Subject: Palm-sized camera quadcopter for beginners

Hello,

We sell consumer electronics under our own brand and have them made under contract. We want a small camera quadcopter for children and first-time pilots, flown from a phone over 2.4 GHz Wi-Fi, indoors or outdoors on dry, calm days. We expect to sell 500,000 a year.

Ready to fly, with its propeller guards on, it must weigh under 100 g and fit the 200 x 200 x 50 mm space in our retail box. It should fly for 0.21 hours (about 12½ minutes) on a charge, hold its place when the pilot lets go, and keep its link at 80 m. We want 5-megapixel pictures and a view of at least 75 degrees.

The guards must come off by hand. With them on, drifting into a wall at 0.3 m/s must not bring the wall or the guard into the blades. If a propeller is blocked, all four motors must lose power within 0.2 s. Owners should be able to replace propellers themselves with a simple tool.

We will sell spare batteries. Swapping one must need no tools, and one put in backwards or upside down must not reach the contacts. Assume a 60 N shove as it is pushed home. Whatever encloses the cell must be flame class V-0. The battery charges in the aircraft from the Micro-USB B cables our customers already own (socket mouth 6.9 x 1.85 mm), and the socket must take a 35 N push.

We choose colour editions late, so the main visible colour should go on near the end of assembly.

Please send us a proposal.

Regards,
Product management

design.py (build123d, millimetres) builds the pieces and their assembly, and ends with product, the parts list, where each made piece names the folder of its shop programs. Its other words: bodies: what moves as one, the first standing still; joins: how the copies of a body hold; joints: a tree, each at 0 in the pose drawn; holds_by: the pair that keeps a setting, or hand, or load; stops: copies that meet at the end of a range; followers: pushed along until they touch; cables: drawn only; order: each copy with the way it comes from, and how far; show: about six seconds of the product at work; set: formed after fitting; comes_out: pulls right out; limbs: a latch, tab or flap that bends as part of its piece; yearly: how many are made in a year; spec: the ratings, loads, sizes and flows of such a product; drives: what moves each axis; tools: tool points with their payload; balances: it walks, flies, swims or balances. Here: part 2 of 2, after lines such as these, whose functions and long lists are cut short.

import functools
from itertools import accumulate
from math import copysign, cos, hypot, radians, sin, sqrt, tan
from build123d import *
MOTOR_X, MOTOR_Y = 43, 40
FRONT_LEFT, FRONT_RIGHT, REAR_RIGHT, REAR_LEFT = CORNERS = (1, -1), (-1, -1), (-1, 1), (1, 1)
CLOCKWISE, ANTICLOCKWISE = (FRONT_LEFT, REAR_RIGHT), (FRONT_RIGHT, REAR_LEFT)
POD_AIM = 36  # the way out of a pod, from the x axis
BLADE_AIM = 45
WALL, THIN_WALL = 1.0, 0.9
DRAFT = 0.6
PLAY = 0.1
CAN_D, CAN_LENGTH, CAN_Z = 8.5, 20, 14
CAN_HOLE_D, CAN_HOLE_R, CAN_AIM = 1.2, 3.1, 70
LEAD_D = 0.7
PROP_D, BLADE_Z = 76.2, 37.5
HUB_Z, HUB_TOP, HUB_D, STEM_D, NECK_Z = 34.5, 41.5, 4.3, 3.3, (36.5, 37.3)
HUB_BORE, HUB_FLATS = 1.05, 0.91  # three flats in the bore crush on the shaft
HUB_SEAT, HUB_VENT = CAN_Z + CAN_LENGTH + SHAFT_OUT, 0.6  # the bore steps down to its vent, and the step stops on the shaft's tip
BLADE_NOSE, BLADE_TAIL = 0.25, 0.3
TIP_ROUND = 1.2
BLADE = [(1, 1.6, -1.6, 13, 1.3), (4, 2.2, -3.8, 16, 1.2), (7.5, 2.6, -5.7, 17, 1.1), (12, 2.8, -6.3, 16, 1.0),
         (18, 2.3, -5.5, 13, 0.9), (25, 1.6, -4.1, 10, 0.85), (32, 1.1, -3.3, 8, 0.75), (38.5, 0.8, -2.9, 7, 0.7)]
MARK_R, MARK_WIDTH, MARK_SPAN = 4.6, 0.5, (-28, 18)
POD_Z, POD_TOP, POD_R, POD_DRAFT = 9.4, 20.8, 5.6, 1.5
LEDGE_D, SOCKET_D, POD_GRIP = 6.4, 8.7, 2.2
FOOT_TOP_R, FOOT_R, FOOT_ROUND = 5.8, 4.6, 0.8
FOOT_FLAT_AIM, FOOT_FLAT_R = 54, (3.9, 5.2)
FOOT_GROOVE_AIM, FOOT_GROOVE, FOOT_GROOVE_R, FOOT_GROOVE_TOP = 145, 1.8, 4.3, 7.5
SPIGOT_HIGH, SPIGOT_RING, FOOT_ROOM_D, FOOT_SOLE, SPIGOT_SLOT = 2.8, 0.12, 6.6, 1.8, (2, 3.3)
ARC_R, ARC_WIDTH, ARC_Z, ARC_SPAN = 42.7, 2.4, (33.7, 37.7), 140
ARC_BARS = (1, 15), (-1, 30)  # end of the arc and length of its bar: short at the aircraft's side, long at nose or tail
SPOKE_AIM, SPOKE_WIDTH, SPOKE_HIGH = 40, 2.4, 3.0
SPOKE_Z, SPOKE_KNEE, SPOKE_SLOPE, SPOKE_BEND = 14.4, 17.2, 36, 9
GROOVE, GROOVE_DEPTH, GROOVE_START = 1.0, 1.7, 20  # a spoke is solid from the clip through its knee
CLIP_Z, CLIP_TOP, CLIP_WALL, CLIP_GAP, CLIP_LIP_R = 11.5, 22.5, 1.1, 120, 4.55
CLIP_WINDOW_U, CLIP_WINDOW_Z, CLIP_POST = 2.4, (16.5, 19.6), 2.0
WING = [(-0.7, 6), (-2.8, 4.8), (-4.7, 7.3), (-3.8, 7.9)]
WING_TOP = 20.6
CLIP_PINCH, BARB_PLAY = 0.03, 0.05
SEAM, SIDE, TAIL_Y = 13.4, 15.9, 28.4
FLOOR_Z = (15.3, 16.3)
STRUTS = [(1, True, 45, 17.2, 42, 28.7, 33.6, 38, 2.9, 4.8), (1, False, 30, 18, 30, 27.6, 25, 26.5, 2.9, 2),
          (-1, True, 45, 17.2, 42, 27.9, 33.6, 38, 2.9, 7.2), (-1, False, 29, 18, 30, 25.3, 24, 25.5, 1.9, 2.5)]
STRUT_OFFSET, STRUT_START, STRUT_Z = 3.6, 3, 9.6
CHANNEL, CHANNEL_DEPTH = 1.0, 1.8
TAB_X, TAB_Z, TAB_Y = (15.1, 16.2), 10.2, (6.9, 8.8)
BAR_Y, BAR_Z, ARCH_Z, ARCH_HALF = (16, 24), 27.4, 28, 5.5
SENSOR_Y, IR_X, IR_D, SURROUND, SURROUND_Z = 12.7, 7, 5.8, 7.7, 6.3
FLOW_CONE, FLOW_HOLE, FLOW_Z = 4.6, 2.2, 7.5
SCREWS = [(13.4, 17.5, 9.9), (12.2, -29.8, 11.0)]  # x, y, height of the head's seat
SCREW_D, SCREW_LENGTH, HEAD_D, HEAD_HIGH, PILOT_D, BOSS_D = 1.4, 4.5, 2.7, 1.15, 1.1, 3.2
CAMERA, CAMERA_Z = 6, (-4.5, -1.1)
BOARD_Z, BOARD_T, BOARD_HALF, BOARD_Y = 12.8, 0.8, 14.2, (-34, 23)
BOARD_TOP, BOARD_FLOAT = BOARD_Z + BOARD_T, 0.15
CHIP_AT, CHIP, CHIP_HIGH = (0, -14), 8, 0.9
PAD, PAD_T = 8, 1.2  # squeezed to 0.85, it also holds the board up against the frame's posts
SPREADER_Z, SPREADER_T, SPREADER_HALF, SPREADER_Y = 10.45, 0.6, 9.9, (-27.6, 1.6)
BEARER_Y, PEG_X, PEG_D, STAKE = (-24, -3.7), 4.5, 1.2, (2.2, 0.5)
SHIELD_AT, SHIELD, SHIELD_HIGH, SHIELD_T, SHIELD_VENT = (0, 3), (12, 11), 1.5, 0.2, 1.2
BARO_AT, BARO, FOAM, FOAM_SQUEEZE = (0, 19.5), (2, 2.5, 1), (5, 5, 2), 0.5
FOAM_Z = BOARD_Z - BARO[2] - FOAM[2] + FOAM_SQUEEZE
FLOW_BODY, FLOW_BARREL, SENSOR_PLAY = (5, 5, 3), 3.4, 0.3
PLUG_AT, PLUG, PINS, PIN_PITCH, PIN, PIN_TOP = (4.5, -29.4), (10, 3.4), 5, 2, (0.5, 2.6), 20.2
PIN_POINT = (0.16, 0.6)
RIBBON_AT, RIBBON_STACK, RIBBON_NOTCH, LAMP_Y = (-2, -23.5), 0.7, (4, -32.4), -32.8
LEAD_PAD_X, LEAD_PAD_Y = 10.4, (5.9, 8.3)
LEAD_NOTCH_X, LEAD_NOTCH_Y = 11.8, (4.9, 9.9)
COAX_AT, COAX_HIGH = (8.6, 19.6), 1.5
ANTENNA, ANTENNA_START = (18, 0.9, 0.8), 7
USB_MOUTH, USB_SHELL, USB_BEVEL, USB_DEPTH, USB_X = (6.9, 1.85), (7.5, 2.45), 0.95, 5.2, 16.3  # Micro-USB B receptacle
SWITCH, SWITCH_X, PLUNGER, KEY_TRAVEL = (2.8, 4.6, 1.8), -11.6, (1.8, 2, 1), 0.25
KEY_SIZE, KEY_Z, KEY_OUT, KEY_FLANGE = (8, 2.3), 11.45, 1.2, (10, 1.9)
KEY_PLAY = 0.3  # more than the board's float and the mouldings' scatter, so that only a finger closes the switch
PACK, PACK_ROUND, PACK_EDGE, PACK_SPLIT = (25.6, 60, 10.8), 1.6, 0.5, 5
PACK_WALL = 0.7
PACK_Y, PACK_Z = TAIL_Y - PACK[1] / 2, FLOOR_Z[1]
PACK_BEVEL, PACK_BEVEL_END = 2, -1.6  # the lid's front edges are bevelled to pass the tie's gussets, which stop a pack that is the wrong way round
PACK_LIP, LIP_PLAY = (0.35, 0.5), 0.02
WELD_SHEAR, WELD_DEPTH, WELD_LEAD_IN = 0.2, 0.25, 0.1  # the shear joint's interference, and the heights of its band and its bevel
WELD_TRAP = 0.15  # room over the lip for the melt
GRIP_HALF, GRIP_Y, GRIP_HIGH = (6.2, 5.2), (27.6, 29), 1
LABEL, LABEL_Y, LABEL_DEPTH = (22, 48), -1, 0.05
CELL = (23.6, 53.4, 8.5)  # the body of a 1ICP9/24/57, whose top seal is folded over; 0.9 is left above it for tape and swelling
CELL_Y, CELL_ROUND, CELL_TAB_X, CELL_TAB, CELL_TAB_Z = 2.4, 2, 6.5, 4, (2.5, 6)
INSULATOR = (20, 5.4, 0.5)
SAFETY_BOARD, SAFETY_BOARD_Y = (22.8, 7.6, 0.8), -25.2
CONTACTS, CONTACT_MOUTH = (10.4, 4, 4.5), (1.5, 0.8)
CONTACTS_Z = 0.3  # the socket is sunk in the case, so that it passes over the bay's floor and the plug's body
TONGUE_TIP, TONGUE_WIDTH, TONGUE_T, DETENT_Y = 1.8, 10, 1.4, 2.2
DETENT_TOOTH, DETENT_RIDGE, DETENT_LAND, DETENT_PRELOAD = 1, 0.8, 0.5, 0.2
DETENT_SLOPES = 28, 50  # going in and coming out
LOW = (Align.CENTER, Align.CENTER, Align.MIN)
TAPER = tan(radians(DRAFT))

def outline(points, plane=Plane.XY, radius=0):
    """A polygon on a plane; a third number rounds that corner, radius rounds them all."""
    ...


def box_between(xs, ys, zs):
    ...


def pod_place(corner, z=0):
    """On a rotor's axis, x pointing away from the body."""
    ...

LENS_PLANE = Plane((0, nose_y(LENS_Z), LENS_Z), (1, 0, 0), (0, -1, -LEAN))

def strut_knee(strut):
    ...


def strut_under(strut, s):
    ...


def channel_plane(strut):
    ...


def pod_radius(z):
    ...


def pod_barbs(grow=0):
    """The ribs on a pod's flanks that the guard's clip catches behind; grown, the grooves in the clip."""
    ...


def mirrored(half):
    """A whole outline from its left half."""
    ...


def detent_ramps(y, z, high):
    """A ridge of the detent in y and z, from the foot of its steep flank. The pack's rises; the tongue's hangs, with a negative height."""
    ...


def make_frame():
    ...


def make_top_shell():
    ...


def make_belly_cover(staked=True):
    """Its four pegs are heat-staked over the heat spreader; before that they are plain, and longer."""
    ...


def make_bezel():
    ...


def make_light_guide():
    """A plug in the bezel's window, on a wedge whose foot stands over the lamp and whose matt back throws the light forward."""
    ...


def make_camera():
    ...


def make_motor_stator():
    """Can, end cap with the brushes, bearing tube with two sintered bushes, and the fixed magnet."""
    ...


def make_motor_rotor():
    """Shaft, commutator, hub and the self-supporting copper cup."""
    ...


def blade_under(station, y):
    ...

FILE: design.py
def blade_section(station):
    """A flat-bottomed aerofoil with a round nose and a thin tail."""
    radius, lead, trail, pitch, thick = station
    crest, chin = lead - 0.33 * (lead - trail), lead - 3 * BLADE_NOSE
    nose, tail = (lead, blade_under(station, lead) + BLADE_NOSE), (trail, blade_under(station, trail))
    aft = Vector(-1, -tan(radians(pitch)))
    with BuildSketch(Plane.YZ.offset(radius)) as section:
        with BuildLine():
            top, edge, under = Vector(crest, blade_under(station, crest) + thick), Vector(tail) + (0, BLADE_TAIL), Vector(chin, blade_under(station, chin))
            Bezier(nose, Vector(nose) + (0, 0.6 * (thick - BLADE_NOSE)), top - aft * 0.6 * (lead - crest), top)
            Bezier(top, top + aft * 0.5 * (crest - trail), edge)
            Polyline(edge, tail, under)
            Bezier(under, (lead, blade_under(station, lead)), nose)
        make_face()
    return section.sketch


@functools.cache
def make_propeller_ccw():
    tip, (_, lead, trail, *_) = PROP_D / 2 - 0.05, BLADE[-1]
    with BuildPart() as blade:
        loft([blade_section(station) for station in BLADE])
        extrude(outline([(0, -14, 0), (tip, trail - 0.1, TIP_ROUND), (tip, lead + 0.1, TIP_ROUND), (0, 12, 0)], Plane.XY.offset(HUB_Z)), 8, dir=(0, 0, 1), mode=Mode.INTERSECT)
    r = HUB_D / 2
    with BuildPart() as propeller:
        with BuildSketch(Plane.XZ):
            with BuildLine():
                Polyline((0, HUB_TOP), (0, HUB_Z), (STEM_D / 2, HUB_Z), (STEM_D / 2, NECK_Z[0]), (r, NECK_Z[1]), (r, HUB_TOP - r))
                RadiusArc((r, HUB_TOP - r), (0, HUB_TOP), -r)
            make_face()
        revolve(axis=Axis.Z)
        with PolarLocations(0, 2):
            add(blade.part)
        with Locations((0, 0, HUB_Z)):
            Cone(HUB_BORE / 2 + 0.3, HUB_FLATS / 2 - 0.05, 0.4, align=LOW, mode=Mode.SUBTRACT)
        with BuildSketch(Plane.XY.offset(HUB_Z)):
            Circle(HUB_BORE / 2)
            RegularPolygon(HUB_FLATS / 2, 3, major_radius=False, mode=Mode.INTERSECT)
        extrude(amount=HUB_SEAT - HUB_Z, mode=Mode.SUBTRACT)
        with Locations((0, 0, HUB_SEAT)):
            Cone(HUB_VENT / 2 - 0.05, HUB_VENT / 2, HUB_TOP - HUB_SEAT, align=LOW, mode=Mode.SUBTRACT)
    return propeller.part


@functools.cache
def make_propeller_cw():
    """The other hand, known by a raised arc on each blade."""
    with BuildPart() as mark:
        with BuildSketch(Plane.XY.offset(HUB_Z)):
            SlotArc(Edge.make_circle(MARK_R, start_angle=MARK_SPAN[0], end_angle=MARK_SPAN[1]), MARK_WIDTH)
        extrude(amount=8, dir=(0, 0, 1))
        add(Pos(0, 0, 0.2) * make_propeller_ccw(), mode=Mode.INTERSECT)
    with BuildPart() as marked:
        add(make_propeller_ccw())
        with PolarLocations(0, 2):
            add(mark.part)
    with BuildPart() as propeller:
        mirror(marked.part, Plane.XZ)
    return propeller.part


@functools.cache
def make_foot():
    spigot, room, top = SOCKET_D / 2 + 0.1, FOOT_ROOM_D / 2, POD_Z + SPIGOT_HIGH
    with BuildPart() as foot:
        revolve(outline([(0, 0, 0), (FOOT_R, 0, FOOT_ROUND), (FOOT_TOP_R, POD_Z, 0), (spigot, POD_Z, 0), (spigot, top - 1.4, 0), (spigot + SPIGOT_RING, top - 1.1, 0), (spigot - 0.3, top, 0), (room, top, 0),
                         (room - 0.9, FOOT_SOLE, 1), (0, FOOT_SOLE, 0)], Plane.XZ), Axis.Z)
        # Two flats outboard and two grooves inboard
        for turn in (1, -1):
            extrude(outline([(FOOT_FLAT_R[0], 0), (8, 0), (8, POD_Z), (FOOT_FLAT_R[1], POD_Z)], Plane.XZ.rotated((0, 0, turn * FOOT_FLAT_AIM))), 6, both=True, mode=Mode.SUBTRACT)
            extrude(outline([(FOOT_GROOVE_R - 0.4, 0), (8, 0), (8, FOOT_GROOVE_TOP), (FOOT_GROOVE_R + 0.7, FOOT_GROOVE_TOP)], Plane.XZ.rotated((0, 0, turn * FOOT_GROOVE_AIM))),
                    FOOT_GROOVE / 2, both=True, mode=Mode.SUBTRACT)
        # Two slots in the spigot for the leads
        add([box_between((-6, 0), [v * side for v in SPIGOT_SLOT], (POD_Z, top)) for side in (1, -1)], mode=Mode.SUBTRACT)
    return foot.part


def spoke_line(lift, start, stop):
    """A line beside the spoke's middle, as (radius, z, bend radius)."""
    knee = SPOKE_KNEE - lift * tan(radians(SPOKE_SLOPE / 2))
    return [(start, SPOKE_Z + lift, 0), (knee, SPOKE_Z + lift, SPOKE_BEND - lift), (stop, SPOKE_Z + lift + (stop - knee) * tan(radians(SPOKE_SLOPE)), 0)]


def along_spoke(section, start, stop):
    """A section (across, over the spoke's middle) swept along a spoke that points along x."""
    with BuildPart() as bar:
        with BuildLine(Plane.XZ) as path:
            FilletPolyline([p[:2] for p in spoke_line(0, start, stop + 3)], radius=SPOKE_BEND)
        sweep(outline([(v, SPOKE_Z + z) for v, z in section], Plane.YZ.offset(start)), path.line)
        add(box_between((0, stop), (-2, 2), (0, ARC_Z[0] + 2)), mode=Mode.INTERSECT)
    return bar.part


def spoke():
    half, high = SPOKE_WIDTH / 2, SPOKE_HIGH / 2
    return along_spoke([(-half, -high), (half, -high), (half - 0.08, high), (0.08 - half, high)], POD_R, ARC_R + ARC_WIDTH - 0.1)


def spoke_groove(grow=0):
    half, low, roof = GROOVE / 2 + grow, -SPOKE_HIGH / 2 - 0.5, GROOVE_DEPTH - SPOKE_HIGH / 2 + grow
    return along_spoke([(-half - 0.02, low), (half + 0.02, low), (half - 0.06, roof), (0.06 - half, roof)], POD_R, ARC_R + ARC_WIDTH - 0.9 + grow) & box_between((GROOVE_START - grow, 2 * ARC_R), (-2, 2), (0, ARC_Z[1]))


def bar_way(end):
    """The way along a bar, from the arc's end toward the next guard."""
    return Vector(-cos(radians(POD_AIM)), end * sin(radians(POD_AIM)), 0)


def arc_groove(grow=0):
    """The groove under the arc and its bars, which stops short of their ends and of the spokes."""
    middle, clear = ARC_R + ARC_WIDTH / 2, 2.2
    section = outline([(middle + v * (GROOVE / 2 + grow), z) for v, z in ((-1, ARC_Z[0] - 0.5), (1, ARC_Z[0] - 0.5), (1, ARC_Z[0] + 2 + grow), (-1, ARC_Z[0] + 2 + grow))], Plane.XZ)
    outer = (SPOKE_AIM + clear - grow, ARC_SPAN / 2 - 1.3 + grow)
    with BuildPart() as groove:
        for start, stop in ((-outer[1], -outer[0]), (-SPOKE_AIM + clear - grow, SPOKE_AIM - clear + grow), outer):
            revolve(section.rotate(Axis.Z, start), Axis.Z, stop - start)
        for end, length in ARC_BARS:
            way, short = bar_way(end), 1 - grow
            extrude(Pos(*(way * short)) * section.rotate(Axis.Z, end * ARC_SPAN / 2), length - 2 * short, dir=way)
    return groove.part


def clip_windows():
    return [box_between((CLIP_WINDOW_U, 8), (v * CLIP_POST / 2, v * 7.5), CLIP_WINDOW_Z) for v in (1, -1)]


@functools.cache
def make_guard_cw():
    low, high = pod_radius(CLIP_Z) - CLIP_PINCH, pod_radius(POD_TOP) - CLIP_PINCH
    lip_z = POD_TOP + PLAY
    with BuildPart() as guard:
        # Clip: an open collar with a conical lip over the pod's rim, and two flared wings
        collar = outline([(low, CLIP_Z), (low + CLIP_WALL, CLIP_Z), (high + CLIP_WALL, lip_z + 0.3), (CLIP_LIP_R + 0.5, CLIP_TOP), (CLIP_LIP_R, CLIP_TOP), (CLIP_LIP_R, lip_z), (high, lip_z)], Plane.XZ)
        revolve(collar.rotate(Axis.Z, CLIP_GAP / 2 - 180), Axis.Z, 360 - CLIP_GAP)
        with BuildPart() as wing:
            extrude(outline(WING, Plane.XY.offset(CLIP_Z)), WING_TOP - CLIP_Z, dir=(0, 0, 1), taper=DRAFT)
            mirror(wing.part, Plane.XZ)
        # Spokes and arc
        with PolarLocations(0, 2, -SPOKE_AIM, 4 * SPOKE_AIM):
            add(spoke())
        outer, (under, over) = ARC_R + ARC_WIDTH, ARC_Z
        band = outline([(ARC_R, under, 0), (outer, under, 0), (outer - 0.04, under + 2.5, 1), (ARC_R + 0.8, over, 0.4), (ARC_R + 0.05, over, 0.3)], Plane.XZ)
        revolve(band.rotate(Axis.Z, -ARC_SPAN / 2), Axis.Z, ARC_SPAN)
        # Bars that close the gaps to the neighbouring guards
        for end, length in ARC_BARS:
            extrude(band.rotate(Axis.Z, end * ARC_SPAN / 2), length, dir=bar_way(end))
        with PolarLocations(0, 2, -SPOKE_AIM, 4 * SPOKE_AIM):
            add(spoke_groove(), mode=Mode.SUBTRACT)
        add([arc_groove(), pod_barbs(BARB_PLAY), *clip_windows(), box_between((-8, 0), (-CAN_D / 2 - 0.05, CAN_D / 2 + 0.05), (lip_z, CLIP_TOP))], mode=Mode.SUBTRACT)
        with Locations((0, 0, CLIP_Z)):
            Cone(low, high, lip_z - CLIP_Z, align=LOW, mode=Mode.SUBTRACT)
    return guard.part


@functools.cache
def make_guard_ccw():
    """The other hand, for the rotors that turn anticlockwise."""
    with BuildPart() as other:
        mirror(make_guard_cw(), Plane.XZ)
    return other.part


# ---------------------------------------------------------------- Main board and its parts

def board_outline():
    """Its corners are notched round the four screw bosses, which locate it, its sides for the motor leads, and its nose for the camera's."""
    (rear_x, rear_y, _), (front_x, front_y, _) = SCREWS
    gap, (near, far) = BOSS_D / 2 + BOARD_FLOAT, LEAD_NOTCH_Y
    notches = [(x, y, 0.8) for y0, y1 in ((-far, -near), (near, far)) for x, y in ((BOARD_HALF, y0), (LEAD_NOTCH_X, y0), (LEAD_NOTCH_X, y1), (BOARD_HALF, y1))]
    left = [(*RIBBON_NOTCH, 0.6), (RIBBON_NOTCH[0], BOARD_Y[0], 0.6), (front_x - gap, BOARD_Y[0], 1.5), (front_x - gap, front_y + gap, 1), (BOARD_HALF, front_y + gap, 1), *notches,
            (BOARD_HALF, rear_y - gap, 1), (rear_x - gap, rear_y - gap, 1), (rear_x - gap, BOARD_Y[1], 1)]
    return left + [(-x, y, r) for x, y, r in reversed(left)]


def make_main_board():
    with BuildPart() as board:
        extrude(outline(board_outline()), BOARD_T)
    return board.part


def make_processor():
    with BuildPart() as chip:
        Box(CHIP, CHIP, CHIP_HIGH, align=LOW)
    return chip.part


def make_thermal_pad():
    with BuildPart() as pad:
        with BuildSketch():
            RectangleRounded(PAD, PAD, 0.5)
        extrude(amount=PAD_T)
    return pad.part


SPREADER_AT = (0, sum(SPREADER_Y) / 2)
SPREADER = (2 * SPREADER_HALF, SPREADER_Y[1] - SPREADER_Y[0])
SPREADER_ROUND, SPREADER_HOLE = 1.5, PEG_D + 0.2
SPREADER_HOLES = [(side * PEG_X, y - SPREADER_AT[1]) for y in BEARER_Y for side in (1, -1)]


def make_heat_spreader():
    with BuildPart() as plate:
        with BuildSketch():
            RectangleRounded(*SPREADER, SPREADER_ROUND)
            with Locations(SPREADER_HOLES):
                Circle(SPREADER_HOLE / 2, mode=Mode.SUBTRACT)
        extrude(amount=SPREADER_T)
    return plate.part


SHIELD_RELIEF = 0.7
SHIELD_FOOT_Y, SHIELD_FOOT, SHIELD_LIFT = 3.5, 1.6, 0.25
SHIELD_SIDE = SHIELD_HIGH - SHIELD_LIFT
SHIELD_FEET = [(side * (SHIELD[0] - SHIELD_T) / 2, end * SHIELD_FOOT_Y) for side, end in CORNERS]
SHIELD_VENTS = [(x, y) for x in (-3, 3) for y in (-3, 3)]


def make_shield_can():
    """A lid with four folded sides, open side up. Four feet hold its cut edges clear of the tracks that pass under them."""
    with BuildPart() as can:
        for span, other, plane in ((*SHIELD, Plane.XZ), (*SHIELD[::-1], Plane.YZ)):
            half, t = span / 2, SHIELD_T
            channel = [(-half, 0, 2 * t), (half, 0, 2 * t), (half, SHIELD_SIDE, 0), (half - t, SHIELD_SIDE, 0), (half - t, t, t),
                       (t - half, t, t), (t - half, SHIELD_SIDE, 0), (-half, SHIELD_SIDE, 0)]
            extrude(outline(channel, plane), other / 2 - SHIELD_RELIEF, both=True)
        with Locations((0, 0, SHIELD_SIDE)), Locations(SHIELD_FEET):
            Box(SHIELD_T, SHIELD_FOOT, SHIELD_LIFT, align=LOW)
        with Locations(SHIELD_VENTS):
            Cylinder(SHIELD_VENT / 2, SHIELD_T, align=LOW, mode=Mode.SUBTRACT)
    return can.part


def make_barometer():
    with BuildPart() as sensor:
        Box(*BARO, align=LOW)
    return sensor.part


def make_barometer_foam():
    with BuildPart() as foam:
        with BuildSketch():
            RectangleRounded(*FOAM[:2], 0.5)
        extrude(amount=FOAM[2])
    return foam.part


def make_infrared_dome():
    high, r = BOARD_Z - SURROUND_Z - 0.3, IR_D / 2 + PLAY - SENSOR_PLAY
    with BuildPart() as dome:
        with BuildSketch(Plane.XZ):
            with BuildLine():
                Polyline((0, high), (0, 0), (r, 0), (r, high - r))
                RadiusArc((r, high - r), (0, high), -r)
            make_face()
        revolve(axis=Axis.Z)
    return dome.part


def make_flow_camera():
    with BuildPart() as camera:
        Box(*FLOW_BODY, align=LOW)
        Cylinder(FLOW_BARREL / 2, BOARD_Z - FLOW_Z - THIN_WALL - SENSOR_PLAY, align=LOW)
        Cylinder(FLOW_HOLE / 2 - SENSOR_PLAY, BOARD_Z - FLOW_Z, align=LOW)
    return camera.part


def make_usb_socket():
    """Micro-USB B receptacle: it stands on z = 0 and its mouth is at x = 0."""
    def mouth(wide, high, z, bevel, radius):
        half = wide / 2
        return outline([(bevel - half, z), (half - bevel, z), (half, z + bevel), (half, z + high), (-half, z + high), (-half, z + bevel)], Plane.YZ, radius)

    skin = (USB_SHELL[1] - USB_MOUTH[1]) / 2
    with BuildPart() as socket:
        extrude(mouth(*USB_SHELL, 0, USB_BEVEL, 0.5), -USB_DEPTH)
        extrude(mouth(*USB_MOUTH, skin, 0.75, 0.25), -3.5, mode=Mode.SUBTRACT)
        add(box_between((-3.5, -0.8), (-2.5, 2.5), (1.25, 1.85)))
    return socket.part


def make_battery_plug():
    """Two blades for each pole and one for the thermistor, pointed toward the pack."""
    thick, long, (tip, point) = PIN[0] / 2, PIN[1] / 2, PIN_POINT
    with BuildPart() as plug:
        Box(*PLUG, FLOOR_Z[1] - PLAY - BOARD_TOP, align=LOW)
        with BuildSketch(), GridLocations(PIN_PITCH, 1, PINS, 1):
            add(outline(mirrored([(thick, -long), (thick, long - point), (tip / 2, long)])))
        extrude(amount=PIN_TOP - BOARD_TOP)
    return plug.part


KEY_BACK = TAB_X[0] - THIN_WALL
PLUNGER_X = PLUNGER[0] / 2 - KEY_BACK + KEY_PLAY


def make_switch_body():
    """Side-push tactile switch, hanging from z = 0."""
    with BuildPart() as body:
        Box(*SWITCH, align=(Align.CENTER, Align.CENTER, Align.MAX))
        with Locations((PLUNGER_X - SWITCH_X + KEY_TRAVEL / 2, 0, -SWITCH[2] + 0.7)):
            Box(PLUNGER[0] + KEY_TRAVEL, PLUNGER[1] + 0.06, PLUNGER[2] + 0.06, mode=Mode.SUBTRACT)
    return body.part


def make_switch_plunger():
    with BuildPart() as plunger:
        Box(*PLUNGER)
    return plunger.part


def make_power_key():
    """A cap on a flange that keeps it behind the flank, and is low enough to pass under the board; z points outward."""
    with BuildPart() as key:
        with BuildSketch():
            RectangleRounded(*KEY_FLANGE, 0.3)
        extrude(amount=THIN_WALL)
        with BuildSketch(Plane.XY.offset(THIN_WALL)):
            RectangleRounded(*KEY_SIZE, 0.7)
        extrude(amount=TAB_X[1] - TAB_X[0] + KEY_OUT)
        chamfer(key.edges().group_by(Axis.Z)[-1], 0.2)
    return key.part


def make_antenna():
    with BuildPart() as strip:
        Box(*ANTENNA, align=(Align.MIN, Align.CENTER, Align.MAX))
    return strip.part


def make_screw():
    with BuildPart() as screw:
        revolve(outline([(0, -SCREW_LENGTH, 0), (0.15, -SCREW_LENGTH, 0), (SCREW_D / 2, 0.8 * SCREW_D - SCREW_LENGTH, 0), (SCREW_D / 2, 0, 0), (HEAD_D / 2, 0, 0),
                         (HEAD_D / 2, HEAD_HIGH, 0.45), (0, HEAD_HIGH, 0)], Plane.XZ), Axis.Z)
        with Locations((0, 0, HEAD_HIGH)), PolarLocations(0, 2, 45, 180):
            Box(1.6, 0.35, 1.2, mode=Mode.SUBTRACT)
    return screw.part


# ---------------------------------------------------------------- Battery pack

def pack_plan(z, inset=0):
    """Both halves lean in from the split."""
    inset += abs(z - PACK_SPLIT) * TAPER
    with BuildSketch(Plane.XY.offset(z)) as sketch:
        RectangleRounded(PACK[0] - 2 * inset, PACK[1] - 2 * inset, PACK_ROUND - inset)
    return sketch.sketch


def pack_half(z, inset=0):
    with BuildPart() as half:
        loft([pack_plan(PACK_SPLIT, inset), pack_plan(z, inset)], ruled=True)
    return half.part


def pack_room(z):
    """The room in a half, with round corners along its floor."""
    with BuildPart() as room:
        add(pack_half(z, PACK_WALL))
        fillet(room.edges().group_by(Axis.Z)[0 if z < PACK_SPLIT else -1], 0.3)
    return room.part


PIN_WAY_Y, PIN_WAY_Z = PLUG_AT[1] + PIN[1] / 2 + 0.1 - PACK_Y, PIN_TOP + 0.4 - PACK_Z - CONTACTS_Z


def socket_window():
    """The notch in the tray's nose that locates the socket."""
    half = CONTACTS[0] / 2 + PLAY / 2
    return box_between((PLUG_AT[0] - half, PLUG_AT[0] + half), (-PACK[1], SAFETY_BOARD_Y - SAFETY_BOARD[2] + PLAY / 2), (-1, PACK_SPLIT + 2))


def pack_lip(grow=0):
    """The step on the tray's rim: its top locates the lid, and a bevelled band round its foot melts into the lid's skirt."""
    with BuildPart() as lip:
        extrude(pack_plan(PACK_SPLIT, PACK_WALL - PACK_LIP[0] - grow), PACK_LIP[1] + (WELD_TRAP if grow else 0))
        if not grow:
            face = PACK_WALL - PACK_LIP[0]
            band = face - LIP_PLAY - WELD_SHEAR
            loft([Pos(0, 0, z) * pack_plan(PACK_SPLIT, inset) for z, inset in ((0, band), (WELD_DEPTH, band), (WELD_DEPTH + WELD_LEAD_IN, face))], ruled=True)
            extrude(pack_plan(PACK_SPLIT, PACK_WALL), PACK_LIP[1], mode=Mode.SUBTRACT)
    return lip.part


def pack_bevels(inset=0):
    """What the lid loses along its nose and the front of its sides; with an inset, what its room loses."""
    reach = PACK_BEVEL + inset * sqrt(2)
    with BuildPart() as bevels:
        for side in (1, -1):
            corner = side * PACK[0] / 2
            extrude(outline([(corner, PACK[2]), (corner - side * reach, PACK[2]), (corner, PACK[2] - reach)], Plane.XZ.offset(-PACK_BEVEL_END - inset)), PACK[1], dir=(0, -1, 0))
        extrude(outline([(-PACK[1] / 2, PACK[2]), (reach - PACK[1] / 2, PACK[2]), (-PACK[1] / 2, PACK[2] - reach)], Plane.YZ), PACK[0], both=True)
    return bevels.part


@functools.cache
def make_battery_tray():
    with BuildPart() as tray:
        add(pack_half(0))
        chamfer(tray.edges().group_by(Axis.Z)[0], PACK_EDGE)
        add(pack_room(PACK_WALL), mode=Mode.SUBTRACT)
        add(pack_lip())
        # A slot between two ribs at each end of the protection board
        for start in (SAFETY_BOARD_Y - SAFETY_BOARD[2] - PLAY - PACK_WALL, SAFETY_BOARD_Y + PLAY):
            add([box_between((side * (PACK[0] / 2 - 2.2), side * (PACK[0] / 2 - 0.6)), (start, start + PACK_WALL), (PACK_WALL, PACK_WALL + 2.8)) for side in (1, -1)])
        # The socket's window, the grip ridge and the label's recess
        add(socket_window(), mode=Mode.SUBTRACT)
        for z, half, lean in ((0, GRIP_HALF[0], 0), (-GRIP_HIGH, GRIP_HALF[1], 0.15)):
            with BuildSketch(Plane.XY.offset(z)):
                add(outline(mirrored([(half, GRIP_Y[0] + lean), (half, GRIP_Y[1] - lean)])))
        loft(ruled=True)
        with BuildSketch():
            with Locations((0, LABEL_Y)):
                RectangleRounded(*LABEL, 1.5)
        extrude(amount=LABEL_DEPTH, mode=Mode.SUBTRACT)
    return tray.part


@functools.cache
def make_battery_lid():
    with BuildPart() as lid:
        add(pack_half(PACK[2]))
        chamfer(lid.edges().group_by(Axis.Z)[-1], PACK_EDGE)
        add(pack_bevels(), mode=Mode.SUBTRACT)
        with BuildPart(mode=Mode.SUBTRACT):
            add(pack_room(PACK[2] - PACK_WALL))
            add(pack_bevels(PACK_WALL), mode=Mode.SUBTRACT)
        add(pack_lip(LIP_PLAY), mode=Mode.SUBTRACT)
        # The ridge that the frame's detent drops behind; with the pack on its stop it still holds the tongue bent
        flank = DETENT_Y + (ARCH_Z - PACK_Z - PACK[2] + DETENT_PRELOAD) / tan(radians(DETENT_SLOPES[1]))
        extrude(outline(detent_ramps(flank - PACK_Y, PACK[2], DETENT_RIDGE), Plane.YZ), TONGUE_WIDTH / 2 - 0.2, both=True)
    return lid.part

def make_cell():
    """Pouch cell with its two tabs folded against the protection board."""
    with BuildPart() as cell:
        Box(*CELL, align=LOW)
        fillet(cell.edges().filter_by(Axis.Y), CELL_ROUND)
        fillet(cell.faces().sort_by(Axis.Y)[-1].edges(), PACK_ROUND - PACK_WALL)
        for side in (1, -1):
            xs, face = (side * CELL_TAB_X - CELL_TAB / 2, side * CELL_TAB_X + CELL_TAB / 2), SAFETY_BOARD_Y - CELL_Y
            add(box_between(xs, (face, -CELL[1] / 2), (CELL_TAB_Z[1] - 0.2, CELL_TAB_Z[1])))
            add(box_between(xs, (face, face + 0.2), CELL_TAB_Z))
    return cell.part


def make_cell_insulator():
    with BuildPart() as sheet:
        with BuildSketch():
            RectangleRounded(*INSULATOR[:2], 0.5)
        extrude(amount=INSULATOR[2])
    return sheet.part


def make_protection_board():
    with BuildPart() as board:
        with BuildSketch():
            RectangleRounded(*SAFETY_BOARD[:2], 0.5)
        extrude(amount=SAFETY_BOARD[2])
    return board.part


def make_battery_socket():
    """Five sprung forks behind flared slots, in a surface-mounted block; its back is at y = 0."""
    (mouth, flare), face, end = CONTACT_MOUTH, -CONTACTS[1], PIN_WAY_Y - SAFETY_BOARD_Y + SAFETY_BOARD[2]
    with BuildPart() as socket:
        Box(*CONTACTS, align=(Align.CENTER, Align.MAX, Align.MIN))
        with BuildSketch(), GridLocations(PIN_PITCH, 1, PINS, 1):
            add(outline(mirrored([(mouth / 2, face), (PIN[0] / 2, face + flare), (PIN[0] / 2, end)])))
        extrude(amount=PIN_WAY_Z, mode=Mode.SUBTRACT)
    return socket.part


# ---------------------------------------------------------------- Assembly

def rotor_place(corner, turn, z=0):
    return Pos(corner[0] * MOTOR_X, corner[1] * MOTOR_Y, z) * Rot(0, 0, turn)


def under_board(x, y, drop=0):
    return Pos(x, y, BOARD_Z - drop) * Rot(180, 0, 0)


def in_channel(strut, side, s, lift):
    """A point on the middle of a strut's channel, and the way toward the body."""
    plane = channel_plane(strut)
    point = plane.from_local_coords((s, strut_under(strut, s) + lift))
    way = (plane.from_local_coords((s + 0.1, strut_under(strut, s + 0.1) + lift)) - point).normalized()
    return [side * point.X, point.Y, point.Z], [side * way.X, way.Y, way.Z]


ANTENNA_STRUT = STRUTS[1]


def antenna_place(side):
    point, way = in_channel(ANTENNA_STRUT, side, ANTENNA_START, CHANNEL_DEPTH)
    return Plane(point, way, Vector(way).cross(Vector(0, 0, 1)).cross(Vector(way))).location


if __name__ == "__main__":
    stator, rotor, foot, screw, dome, antenna = make_motor_stator(), make_motor_rotor(), make_foot(), make_screw(), make_infrared_dome(), make_antenna()
    pack, nose = Pos(0, PACK_Y, PACK_Z), LENS_PLANE.location
    assembly = Compound(children=[
        Pos() * make_frame(),  # Frame-1
        Pos() * make_top_shell(),  # Top shell-1
        Pos() * make_belly_cover(),  # Belly cover-1
        *[Pos(side * x, y, seat) * Rot(180, 0, 0) * screw for x, y, seat in SCREWS for side in (1, -1)],  # Belly screw
        nose * make_bezel(),  # Nose bezel-1
        nose * make_light_guide(),  # Light guide-1
        nose * make_camera(),  # Nose camera-1
        *[rotor_place(corner, CAN_AIM, CAN_Z) * stator for corner in CLOCKWISE],  # Motor CW can
        *[rotor_place(corner, CAN_AIM, CAN_Z) * stator for corner in ANTICLOCKWISE],  # Motor CCW can
        *[rotor_place(corner, 0, CAN_Z) * rotor for corner in CLOCKWISE],  # Motor CW rotor
        *[rotor_place(corner, 0, CAN_Z) * rotor for corner in ANTICLOCKWISE],  # Motor CCW rotor
        *[rotor_place(corner, BLADE_AIM) * make_propeller_cw() for corner in CLOCKWISE],  # Propeller CW
        *[rotor_place(corner, -BLADE_AIM) * make_propeller_ccw() for corner in ANTICLOCKWISE],  # Propeller CCW
        *[pod_place(corner) * foot for corner in CORNERS],  # Foot
        *[pod_place(corner) * make_guard_cw() for corner in CLOCKWISE],  # Propeller guard CW
        *[pod_place(corner) * make_guard_ccw() for corner in ANTICLOCKWISE],  # Propeller guard CCW
        *[antenna_place(side) * antenna for side in (1, -1)],  # Antenna
        Pos(0, 0, BOARD_Z) * make_main_board(),  # Main board-1
        under_board(*CHIP_AT) * make_processor(),  # Processor-1
        Pos(*CHIP_AT, SPREADER_Z + SPREADER_T) * make_thermal_pad(),  # Thermal pad-1
        Pos(*SPREADER_AT, SPREADER_Z) * make_heat_spreader(),  # Heat spreader-1
        Pos(*SHIELD_AT, BOARD_TOP + SHIELD_HIGH) * Rot(180, 0, 0) * make_shield_can(),  # Shield can-1
        under_board(*BARO_AT) * make_barometer(),  # Barometer-1
        Pos(*BARO_AT, FOAM_Z) * make_barometer_foam(),  # Barometer foam-1
        under_board(IR_X, SENSOR_Y) * dome,  # Infrared emitter-1
        under_board(-IR_X, SENSOR_Y) * dome,  # Infrared receiver-1
        under_board(0, SENSOR_Y) * make_flow_camera(),  # Flow camera-1
        under_board(USB_X, 0) * make_usb_socket(),  # USB socket-1
        Pos(*PLUG_AT, BOARD_TOP) * make_battery_plug(),  # Battery plug-1
        Pos(SWITCH_X, 0, BOARD_Z) * make_switch_body(),  # Power switch-1
        Pos(PLUNGER_X, 0, BOARD_Z - SWITCH[2] + 0.7) * make_switch_plunger(),  # Switch plunger-1
        Plane((-KEY_BACK, 0, KEY_Z), (0, 1, 0), (-1, 0, 0)).location * make_power_key(),  # Power key-1
        pack * make_battery_tray(),  # Battery tray-1
        pack * make_battery_lid(),  # Battery lid-1
        pack * Pos(0, CELL_Y, PACK_WALL) * make_cell(),  # Cell-1
        pack * Pos(0, CELL_Y - CELL[1] / 2, PACK_WALL + 0.2 + INSULATOR[1] / 2) * Rot(90, 0, 0) * make_cell_insulator(),  # Cell insulator-1
        pack * Pos(0, SAFETY_BOARD_Y, PACK_WALL + SAFETY_BOARD[1] / 2) * Rot(90, 0, 0) * make_protection_board(),  # Protection board-1
        pack * Pos(PLUG_AT[0], SAFETY_BOARD_Y - SAFETY_BOARD[2], CONTACTS_Z) * make_battery_socket(),  # Battery socket-1
    ])


# ---------------------------------------------------------------- Product

ROTORS = {"front left": (FRONT_LEFT, "CW", 1), "front right": (FRONT_RIGHT, "CCW", 1), "rear right": (REAR_RIGHT, "CW", 2), "rear left": (REAR_LEFT, "CCW", 2)}
LEAD_COLOURS = {"CW": ("red plastic", "blue plastic"), "CCW": ("white plastic", "black plastic")}
GREY, BLACK, BLADE_GREY = "#45484b plastic", "#26272a plastic", "#3a3c40 plastic"
UP, DOWN = [0, 0, 1], [0, 0, -1]
BOARD_PARTS = ["Processor-1", "Shield can-1", "Barometer-1", "Infrared emitter-1", "Infrared receiver-1", "Flow camera-1", "USB socket-1", "Battery plug-1", "Power switch-1"]
PACK_PARTS = ["Battery tray-1", "Battery lid-1", "Cell-1", "Cell insulator-1", "Protection board-1", "Battery socket-1"]


def motor_lead(corner, hand, k):
    """From the can's base through the foot, along the inner strut, and down through the board's notch to its underside; k = 0 is the plus lead."""
    side, end = corner
    strut = next(strut for strut in STRUTS if strut[:2] == (end, True))
    lift, under = (1.38, 0.6)[k], BOARD_Z - LEAD_D / 2 - 0.05
    start, bend = (-0.4, -1.4)[k], CAN_Z - STRUT_Z - lift
    (first, _), (middle, along) = (in_channel(strut, side, start + bend * (1 - cos(radians(angle))), 0) for angle in (0, 45))
    turn = [([*first[:2], CAN_Z], DOWN), ([*middle[:2], CAN_Z - bend * sin(radians(45))], [*along[:2], -1])]
    run = [in_channel(strut, side, s, lift) for s in (3.4, 12, 22, strut_knee(strut) - 2.5, 38.2)]
    point, way = in_channel(strut, side, (41.8, 41.4)[k], lift - 0.4)
    tail = [(point, [*way[:2], -0.45]),
            ([side * LEAD_NOTCH_X, end * (LEAD_PAD_Y[k] + (0.5, -0.2)[k]), under], [-side, end * (-0.55, 0.1)[k], -0.2]),
            ([side * LEAD_PAD_X, end * LEAD_PAD_Y[k], under], [-side, end * (-0.2, 0.2)[k], 0.1])]
    return {"d": LEAD_D, "finish": LEAD_COLOURS[hand][k], "through": [["frame", *stop] for stop in turn + run + tail]}


def antenna_lead(side):
    """From the strip's inner end along its channel, and round the board's tail to its plug on the underside."""
    run = [in_channel(ANTENNA_STRUT, side, s, lift) for s, lift in ((ANTENNA_START + ANTENNA[0], 1.4), (31.8, 0.5))]
    under = BOARD_Z - COAX_HIGH
    tail = [([side * (COAX_AT[0] + 1.7), BOARD_Y[1] - 0.4, under + 0.4], [-side * 0.7, -1, -0.3]), ([side * COAX_AT[0], COAX_AT[1], under], [-side * 0.5, -1, 0])]
    return {"d": LEAD_D, "finish": "black plastic", "through": [["frame", *stop] for stop in run + tail]}


def camera_lead():
    """Down through the notch in the board's nose, and back along its underside, where its plug is pressed on from below."""
    start, under = LENS_PLANE.from_local_coords((RIBBON_AT[0], -CAMERA / 2, -3.8)), BOARD_Z - RIBBON_STACK
    aft = [0, 1, 0]
    stops = [(list(start), DOWN), ([start.X, start.Y, BOARD_Z], DOWN), ([start.X, start.Y + 1.2, under - 0.4], aft), ([*RIBBON_AT, under], aft)]
    return {"d": 0.2, "finish": "#b8762a plastic", "through": [["frame", *stop] for stop in stops]}


def moulded(folder, material, finish):
    return {"folder": folder, "material": material, "finish": finish}


def bought(name, finish, grams, **more):
    return {"bought": name, "finish": finish, "grams": grams, **more}


MOTOR_NAME = "coreless DC motor 8520, 3.7 V 2 A, 1 mm shaft, {} (8.5 x 20)"
SWITCH_NAME = "side-push tactile switch 4.6 x 2.8, 12 V 50 mA, 3.2 N"

product = {
    "name": "Mini camera quadcopter",
    "yearly": 500000,
    "pieces": {
        "Frame": moulded("frame", "PC-ABS", GREY),
        "Top shell": moulded("top_shell", "PC-ABS", "#f4f4f4 plastic"),
        "Belly cover": {**moulded("belly_cover", "PC-ABS", GREY), "set": True},
        "Nose bezel": moulded("nose_bezel", "PC-ABS", "#5c5f61 plastic"),
        "Light guide": moulded("light_guide", "PC", "clear"),
        "Power key": moulded("power_key", "PC-ABS", GREY),
        "Propeller CW": moulded("propeller_cw", "PA6", BLADE_GREY),
        "Propeller CCW": moulded("propeller_ccw", "PA6", BLADE_GREY),
        "Propeller guard CW": moulded("propeller_guard_cw", "PP", "#303134 plastic"),
        "Propeller guard CCW": moulded("propeller_guard_ccw", "PP", "#303134 plastic"),
        "Foot": moulded("foot", "TPE", GREY),
        "Battery tray": moulded("battery_tray", "PA6 V0", BLACK),
        "Battery lid": moulded("battery_lid", "PA6 V0", BLACK),
        "Main board": {"folder": "main_board", "material": "FR4", "finish": "black plastic"},
        "Protection board": {"folder": "protection_board", "material": "FR4", "finish": "green plastic"},
        "Heat spreader": {"folder": "heat_spreader", "material": "aluminium 5052-H32", "finish": "#2b2c2f paint"},
        "Shield can": {"folder": "shield_can", "material": "nickel silver", "finish": "nickel"},
        "Thermal pad": {"folder": "thermal_pad", "material": "silicone", "finish": "#8fa8c0 plastic"},
        "Barometer foam": {"folder": "barometer_foam", "material": "foam", "finish": "black rubber"},
        "Cell insulator": {"folder": "cell_insulator", "material": "PET", "finish": "#d8d2b8 plastic"},
        "Motor CW can": bought(MOTOR_NAME.format("clockwise"), "chrome", 4.3),
        "Motor CW rotor": bought(MOTOR_NAME.format("clockwise"), "copper", 0.8),
        "Motor CCW can": bought(MOTOR_NAME.format("anticlockwise"), "chrome", 4.3),
        "Motor CCW rotor": bought(MOTOR_NAME.format("anticlockwise"), "copper", 0.8),
        "Nose camera": bought("camera module 5 MP, 82.6 degrees, 6 x 6, with flexible lead and 16-way plug", "black plastic", 0.4),
        "Flow camera": bought("optical flow camera module 5 x 5", "black plastic", 0.2),
        "Infrared emitter": bought("fast infrared LED 850 nm, 100 mA 0.16 W, black dome 5.4", "#0c0c0e plastic", 0.2),
        "Infrared receiver": bought("fast infrared PIN photodiode, black dome 5.4", "#0c0c0e plastic", 0.2),
        "Processor": bought("vision and flight processor chip 8 x 8, 1 W", "black plastic", 0.2),
        "Barometer": bought("barometric sensor BMP280", "nickel", 0.02),
        "USB socket": bought("Micro-USB B receptacle, 5 V 1.8 A", "nickel", 0.25),
        "Battery plug": bought("blade battery connector, 5 pins at 2, 20 A on two pins a pole", "brass", 0.4),
        "Battery socket": bought("blade battery receptacle, 5 ways at 2, 20 A on two ways a pole", "black plastic", 0.35),
        "Power switch": bought(SWITCH_NAME, "nickel", 0.05),
        "Switch plunger": bought(SWITCH_NAME, "black plastic", 0.01),
        "Antenna": bought("self-adhesive 2.4 GHz strip antenna 18 x 0.9, with coaxial lead and U.FL plug", "black plastic", 0.1),
        "Cell": bought("lithium polymer pouch cell 1ICP9/24/57, 3.8 V 1100 mAh, body 8.5 x 23.6 x 53.4", "aluminium", 22),
        "Belly screw": {"bought": f"TAPPING {SCREW_D}x{SCREW_LENGTH}", "finish": "blackened steel"},
    },
    "bodies": {
        "frame": ["Frame-1"],
        **{f"{name} rotor": [f"Motor {hand} rotor-{k}", f"Propeller {hand}-{k}"] for name, (_, hand, k) in ROTORS.items()},
        "battery": PACK_PARTS,
        "key": ["Power key-1"],
        "plunger": ["Switch plunger-1"],
    },
    "joins": [
        *[[f"Motor {hand} can-{k}", "Frame-1", "press"] for _, hand, k in ROTORS.values()],
        *[[f"Propeller {hand}-{k}", f"Motor {hand} rotor-{k}", "press"] for _, hand, k in ROTORS.values()],  # down to the step in the bore, which leaves room for the removal tool
        *[[f"Foot-{k}", "Frame-1", "press"] for k in (1, 2, 3, 4)],
        *[[f"Propeller guard {hand}-{k}", "Frame-1", "snap"] for _, hand, k in ROTORS.values()],
        *[[f"Antenna-{k}", "Frame-1", "glue"] for k in (1, 2)],  # by their self-adhesive backs
        *[[part, "Main board-1", "solder"] for part in BOARD_PARTS],
        ["Top shell-1", "Frame-1", "snap"],
        ["Light guide-1", "Nose bezel-1", "glue"],
        ["Nose camera-1", "Nose bezel-1", "glue"],
        ["Nose bezel-1", "Frame-1", "glue"],  # along its sides and ears, so that the camera moves with the inertial sensor
        ["Heat spreader-1", "Belly cover-1", "stake"],
        ["Barometer foam-1", "Belly cover-1", "glue"],  # by its self-adhesive back
        ["Thermal pad-1", "Heat spreader-1", "glue"],  # it clings by its own tack and is then squeezed
        ["Battery socket-1", "Protection board-1", "solder"],
        ["Cell-1", "Protection board-1", "solder"],  # the tabs are spot-welded to nickel plates that are soldered to the board
        ["Cell insulator-1", "Cell-1", "glue"],  # by its self-adhesive back
        ["Cell-1", "Battery tray-1", "glue"],  # by double-sided tape
        ["Battery lid-1", "Battery tray-1", "weld"],  # ultrasonically, as a shear joint along the lip
    ],
    "joints": [
        *[{"name": name, "type": "hinge", "on": "frame", "moves": f"{name} rotor", "at": [corner[0] * MOTOR_X, corner[1] * MOTOR_Y, CAN_Z + CAN_LENGTH],
           "axis": DOWN if hand == "CW" else UP} for name, (corner, hand, _) in ROTORS.items()],
        {"name": "battery", "type": "slide", "on": "frame", "moves": "battery", "at": [0, PACK_Y, PACK_Z + PACK[2] / 2], "axis": [0, 1, 0], "range": [0, PACK[1] + 2],
         "comes_out": True, "holds_by": ["Frame-1", "Battery lid-1"]},
        # The switch's spring pushes the key back, and the key then floats in its play
        {"name": "key", "type": "slide", "on": "frame", "moves": "key", "at": [-KEY_BACK, 0, KEY_Z], "axis": [1, 0, 0], "range": [0, KEY_PLAY + KEY_TRAVEL], "holds_by": "hand"},
        {"name": "plunger", "type": "slide", "on": "frame", "moves": "plunger", "at": [PLUNGER_X, 0, BOARD_Z - SWITCH[2] + 0.7], "axis": [1, 0, 0], "range": [0, KEY_TRAVEL]},
    ],
    "limbs": [{"name": "detent", "of": "Frame-1", "box": [[-TONGUE_WIDTH / 2 - 1, TONGUE_TIP - 1, ARCH_Z - DETENT_TOOTH - 0.2], [TONGUE_WIDTH / 2 + 1, BAR_Y[0] - 0.1, ARCH_Z + 2]],
               "at": [0, BAR_Y[0], ARCH_Z + TONGUE_T / 2], "axis": [-1, 0, 0], "range": [0, 4.2]}],  # a part of the lift comes from the bar, which twists and bows
    "followers": [{"joint": "detent", "between": ["detent", "Battery lid-1"], "toward": -1},
                  {"joint": "plunger", "between": ["Switch plunger-1", "Power key-1"], "toward": -1}],
    "stops": [{"joint": "battery", "at": 0, "between": ["Battery tray-1", "Frame-1"]},
              {"joint": "key", "at": 0, "between": ["Power key-1", "Frame-1"]},
              {"joint": "plunger", "at": KEY_TRAVEL, "between": ["Switch plunger-1", "Power switch-1"]}],
    # 1 mN m an ampere and 0.7 ohm: hover at 16,600 rpm and 1.3 A; full power, with the cell sagged to 3.4 V, at 20,000 rpm and 1.9 A, for 1.25 N of thrust in all;
    # 22,000 rpm on a fresh cell
    "drives": [{"joint": name, "by": [f"Motor {hand} can-{k}", f"Motor {hand} rotor-{k}"], "rated": 0.002, "peak": 0.005, "speed": 132000, "brake": False}
               for name, (_, hand, k) in ROTORS.items()],
    "tools": [{"on": "Nose camera-1", "at": list(LENS_PLANE.origin), "payload_kg": 0}],
    "balances": True,
    # VBAT: the cell, 3.8 V, 5 A in flight, 8.5 A at full power and 20 A for a moment with all four motors at their peak,
    # through the pack's 20 A fuse and cut-off and two blades a pole to the main board's planes.
    # VBUS: 5 V, 0.8 A from the Micro-USB socket to the charger; it also starts the converters, so that the lamp shows the charge.
    # +3V0 and +1V8: 0.5 A each from two step-down converters, which hold them down to 3.1 V at the plug.
    # Motors 1 to 4: VBAT and a low-side MOSFET each (Q1 to Q4, 60 A, with flyback diodes), by a pair of leads under the inner struts, soldered from below.
    # A shunt under each MOSFET shows the processor that motor's current: over 0.8 A for each volt it gives that motor, for 0.1 s, is a blocked propeller, and it stops all four.
    # Antennas: coaxial leads under the rear struts, plugged onto J4 and J5; the radio switches between them.
    # On the main board, on +3V0: inertial sensor, barometer, flow camera, status lamp, and the time-of-flight front end with the infrared emitter and receiver.
    # The power switch carries under 0.1 mA, to the on/off controller: a press starts the converters, and the processor holds them on until the next.
    # Held for 2 s, it makes the controller stop them whatever the processor does, and pull-downs then hold all four motor switches off. No brakes, encoders or fans.
    "cables": [
        *[motor_lead(corner, hand, k) for corner, hand, _ in ROTORS.values() for k in (0, 1)],
        *[antenna_lead(side) for side in (1, -1)],
        camera_lead(),
    ],
    "order": [
        {"put": ["Frame-1"]},
        *[{"put": [f"Motor {hand} can-{k}", f"Motor {hand} rotor-{k}"], "from": UP, "travel": 12} for _, hand, k in ROTORS.values()],
        {"put": ["Antenna-1", "Antenna-2"], "from": DOWN, "travel": 8},
        {"put": [f"Foot-{k}" for k in (1, 2, 3, 4)], "from": DOWN, "travel": 8},
        {"group": "nose", "steps": [{"put": ["Nose bezel-1"]}, {"put": ["Light guide-1"], "from": list(-LENS_PLANE.z_dir), "travel": 8},
                                    {"put": ["Nose camera-1"], "from": list(-LENS_PLANE.z_dir), "travel": 8}]},
        {"put": ["@nose"], "from": list(LENS_PLANE.y_dir), "travel": 22},
        {"group": "board", "steps": [
            {"put": ["Main board-1"]},
            {"put": ["Shield can-1", "Battery plug-1"], "from": UP, "travel": 8},
            {"put": ["Processor-1", "Barometer-1", "Flow camera-1", "Infrared emitter-1", "Infrared receiver-1", "USB socket-1"], "from": DOWN, "travel": 8},
            {"put": ["Power switch-1", "Switch plunger-1"], "from": DOWN, "travel": 8}]},
        # From here to the screws the frame lies on its back: board and key rest in their seats while the leads are plugged and soldered
        {"put": ["@board"], "from": DOWN, "travel": 15},
        {"put": ["Power key-1"], "from": DOWN, "travel": 10},
        {"group": "belly", "steps": [{"put": ["Belly cover-1"]}, {"put": ["Heat spreader-1", "Barometer foam-1"], "from": UP, "travel": 8}, {"put": ["Thermal pad-1"], "from": UP, "travel": 8}]},
        {"put": ["@belly"], "from": DOWN, "travel": 16},
        {"put": [f"Belly screw-{k}" for k in (1, 2, 3, 4)], "from": DOWN, "travel": 10},
        {"put": ["Top shell-1"], "from": UP, "travel": 15},
        {"put": [f"Propeller {hand}-{k}" for _, hand, k in ROTORS.values()], "from": UP, "travel": 10},
        *[{"put": [f"Propeller guard {hand}-{k}"], "from": [side * cos(radians(POD_AIM)), end * sin(radians(POD_AIM)), 0], "travel": 20} for (side, end), hand, k in ROTORS.values()],
        {"group": "terminals", "steps": [{"put": ["Protection board-1"]}, {"put": ["Battery socket-1"], "from": [0, -1, 0], "travel": 8}]},
        {"group": "cell", "steps": [{"put": ["Cell-1"]}, {"put": ["Cell insulator-1"], "from": DOWN, "travel": 8}, {"put": ["@terminals"], "from": [0, -1, 0], "travel": 8}]},
        {"group": "pack", "steps": [{"put": ["Battery tray-1"]}, {"put": ["@cell"], "from": UP, "travel": 12}, {"put": ["Battery lid-1"], "from": UP, "travel": 10}]},
        {"put": ["@pack"], "from": [0, 1, 0], "travel": 65},
    ],
    "show": [
        {"move": {"battery": 35}, "seconds": 0.7}, {"move": {"battery": 0}, "seconds": 0.7},
        {"move": {"key": KEY_PLAY + KEY_TRAVEL}, "seconds": 0.2}, {"move": {"key": 0}, "seconds": 0.2}, {"light": True, "seconds": 0.3},
        {"move": {name: 360 for name in ROTORS}, "seconds": 1.2},
        {"move": {name: 2520 for name in ROTORS}, "seconds": 3, "steady": True},
    ],
    "spec": {"grams": 88, "size": [None, None, 41], "volts": 3.8, "watts": 19.3, "run_hours": 0.21,  # 80 g, and 8 g of guards
             "loads": [{"on": "Battery tray-1", "newtons": 60, "way": [0, -1, 0], "at": [0, TAIL_Y, PACK_Z + PACK_SPLIT / 2]},
                       {"on": "USB socket-1", "newtons": 35, "way": [-1, 0, 0], "at": [USB_X, 0, BOARD_Z - USB_SHELL[1] / 2]},
                       *[{"on": f"Propeller {hand}-{k}", "newtons": 0.33, "way": UP, "at": [corner[0] * MOTOR_X, corner[1] * MOTOR_Y, HUB_TOP]} for corner, hand, k in ROTORS.values()]]},
}
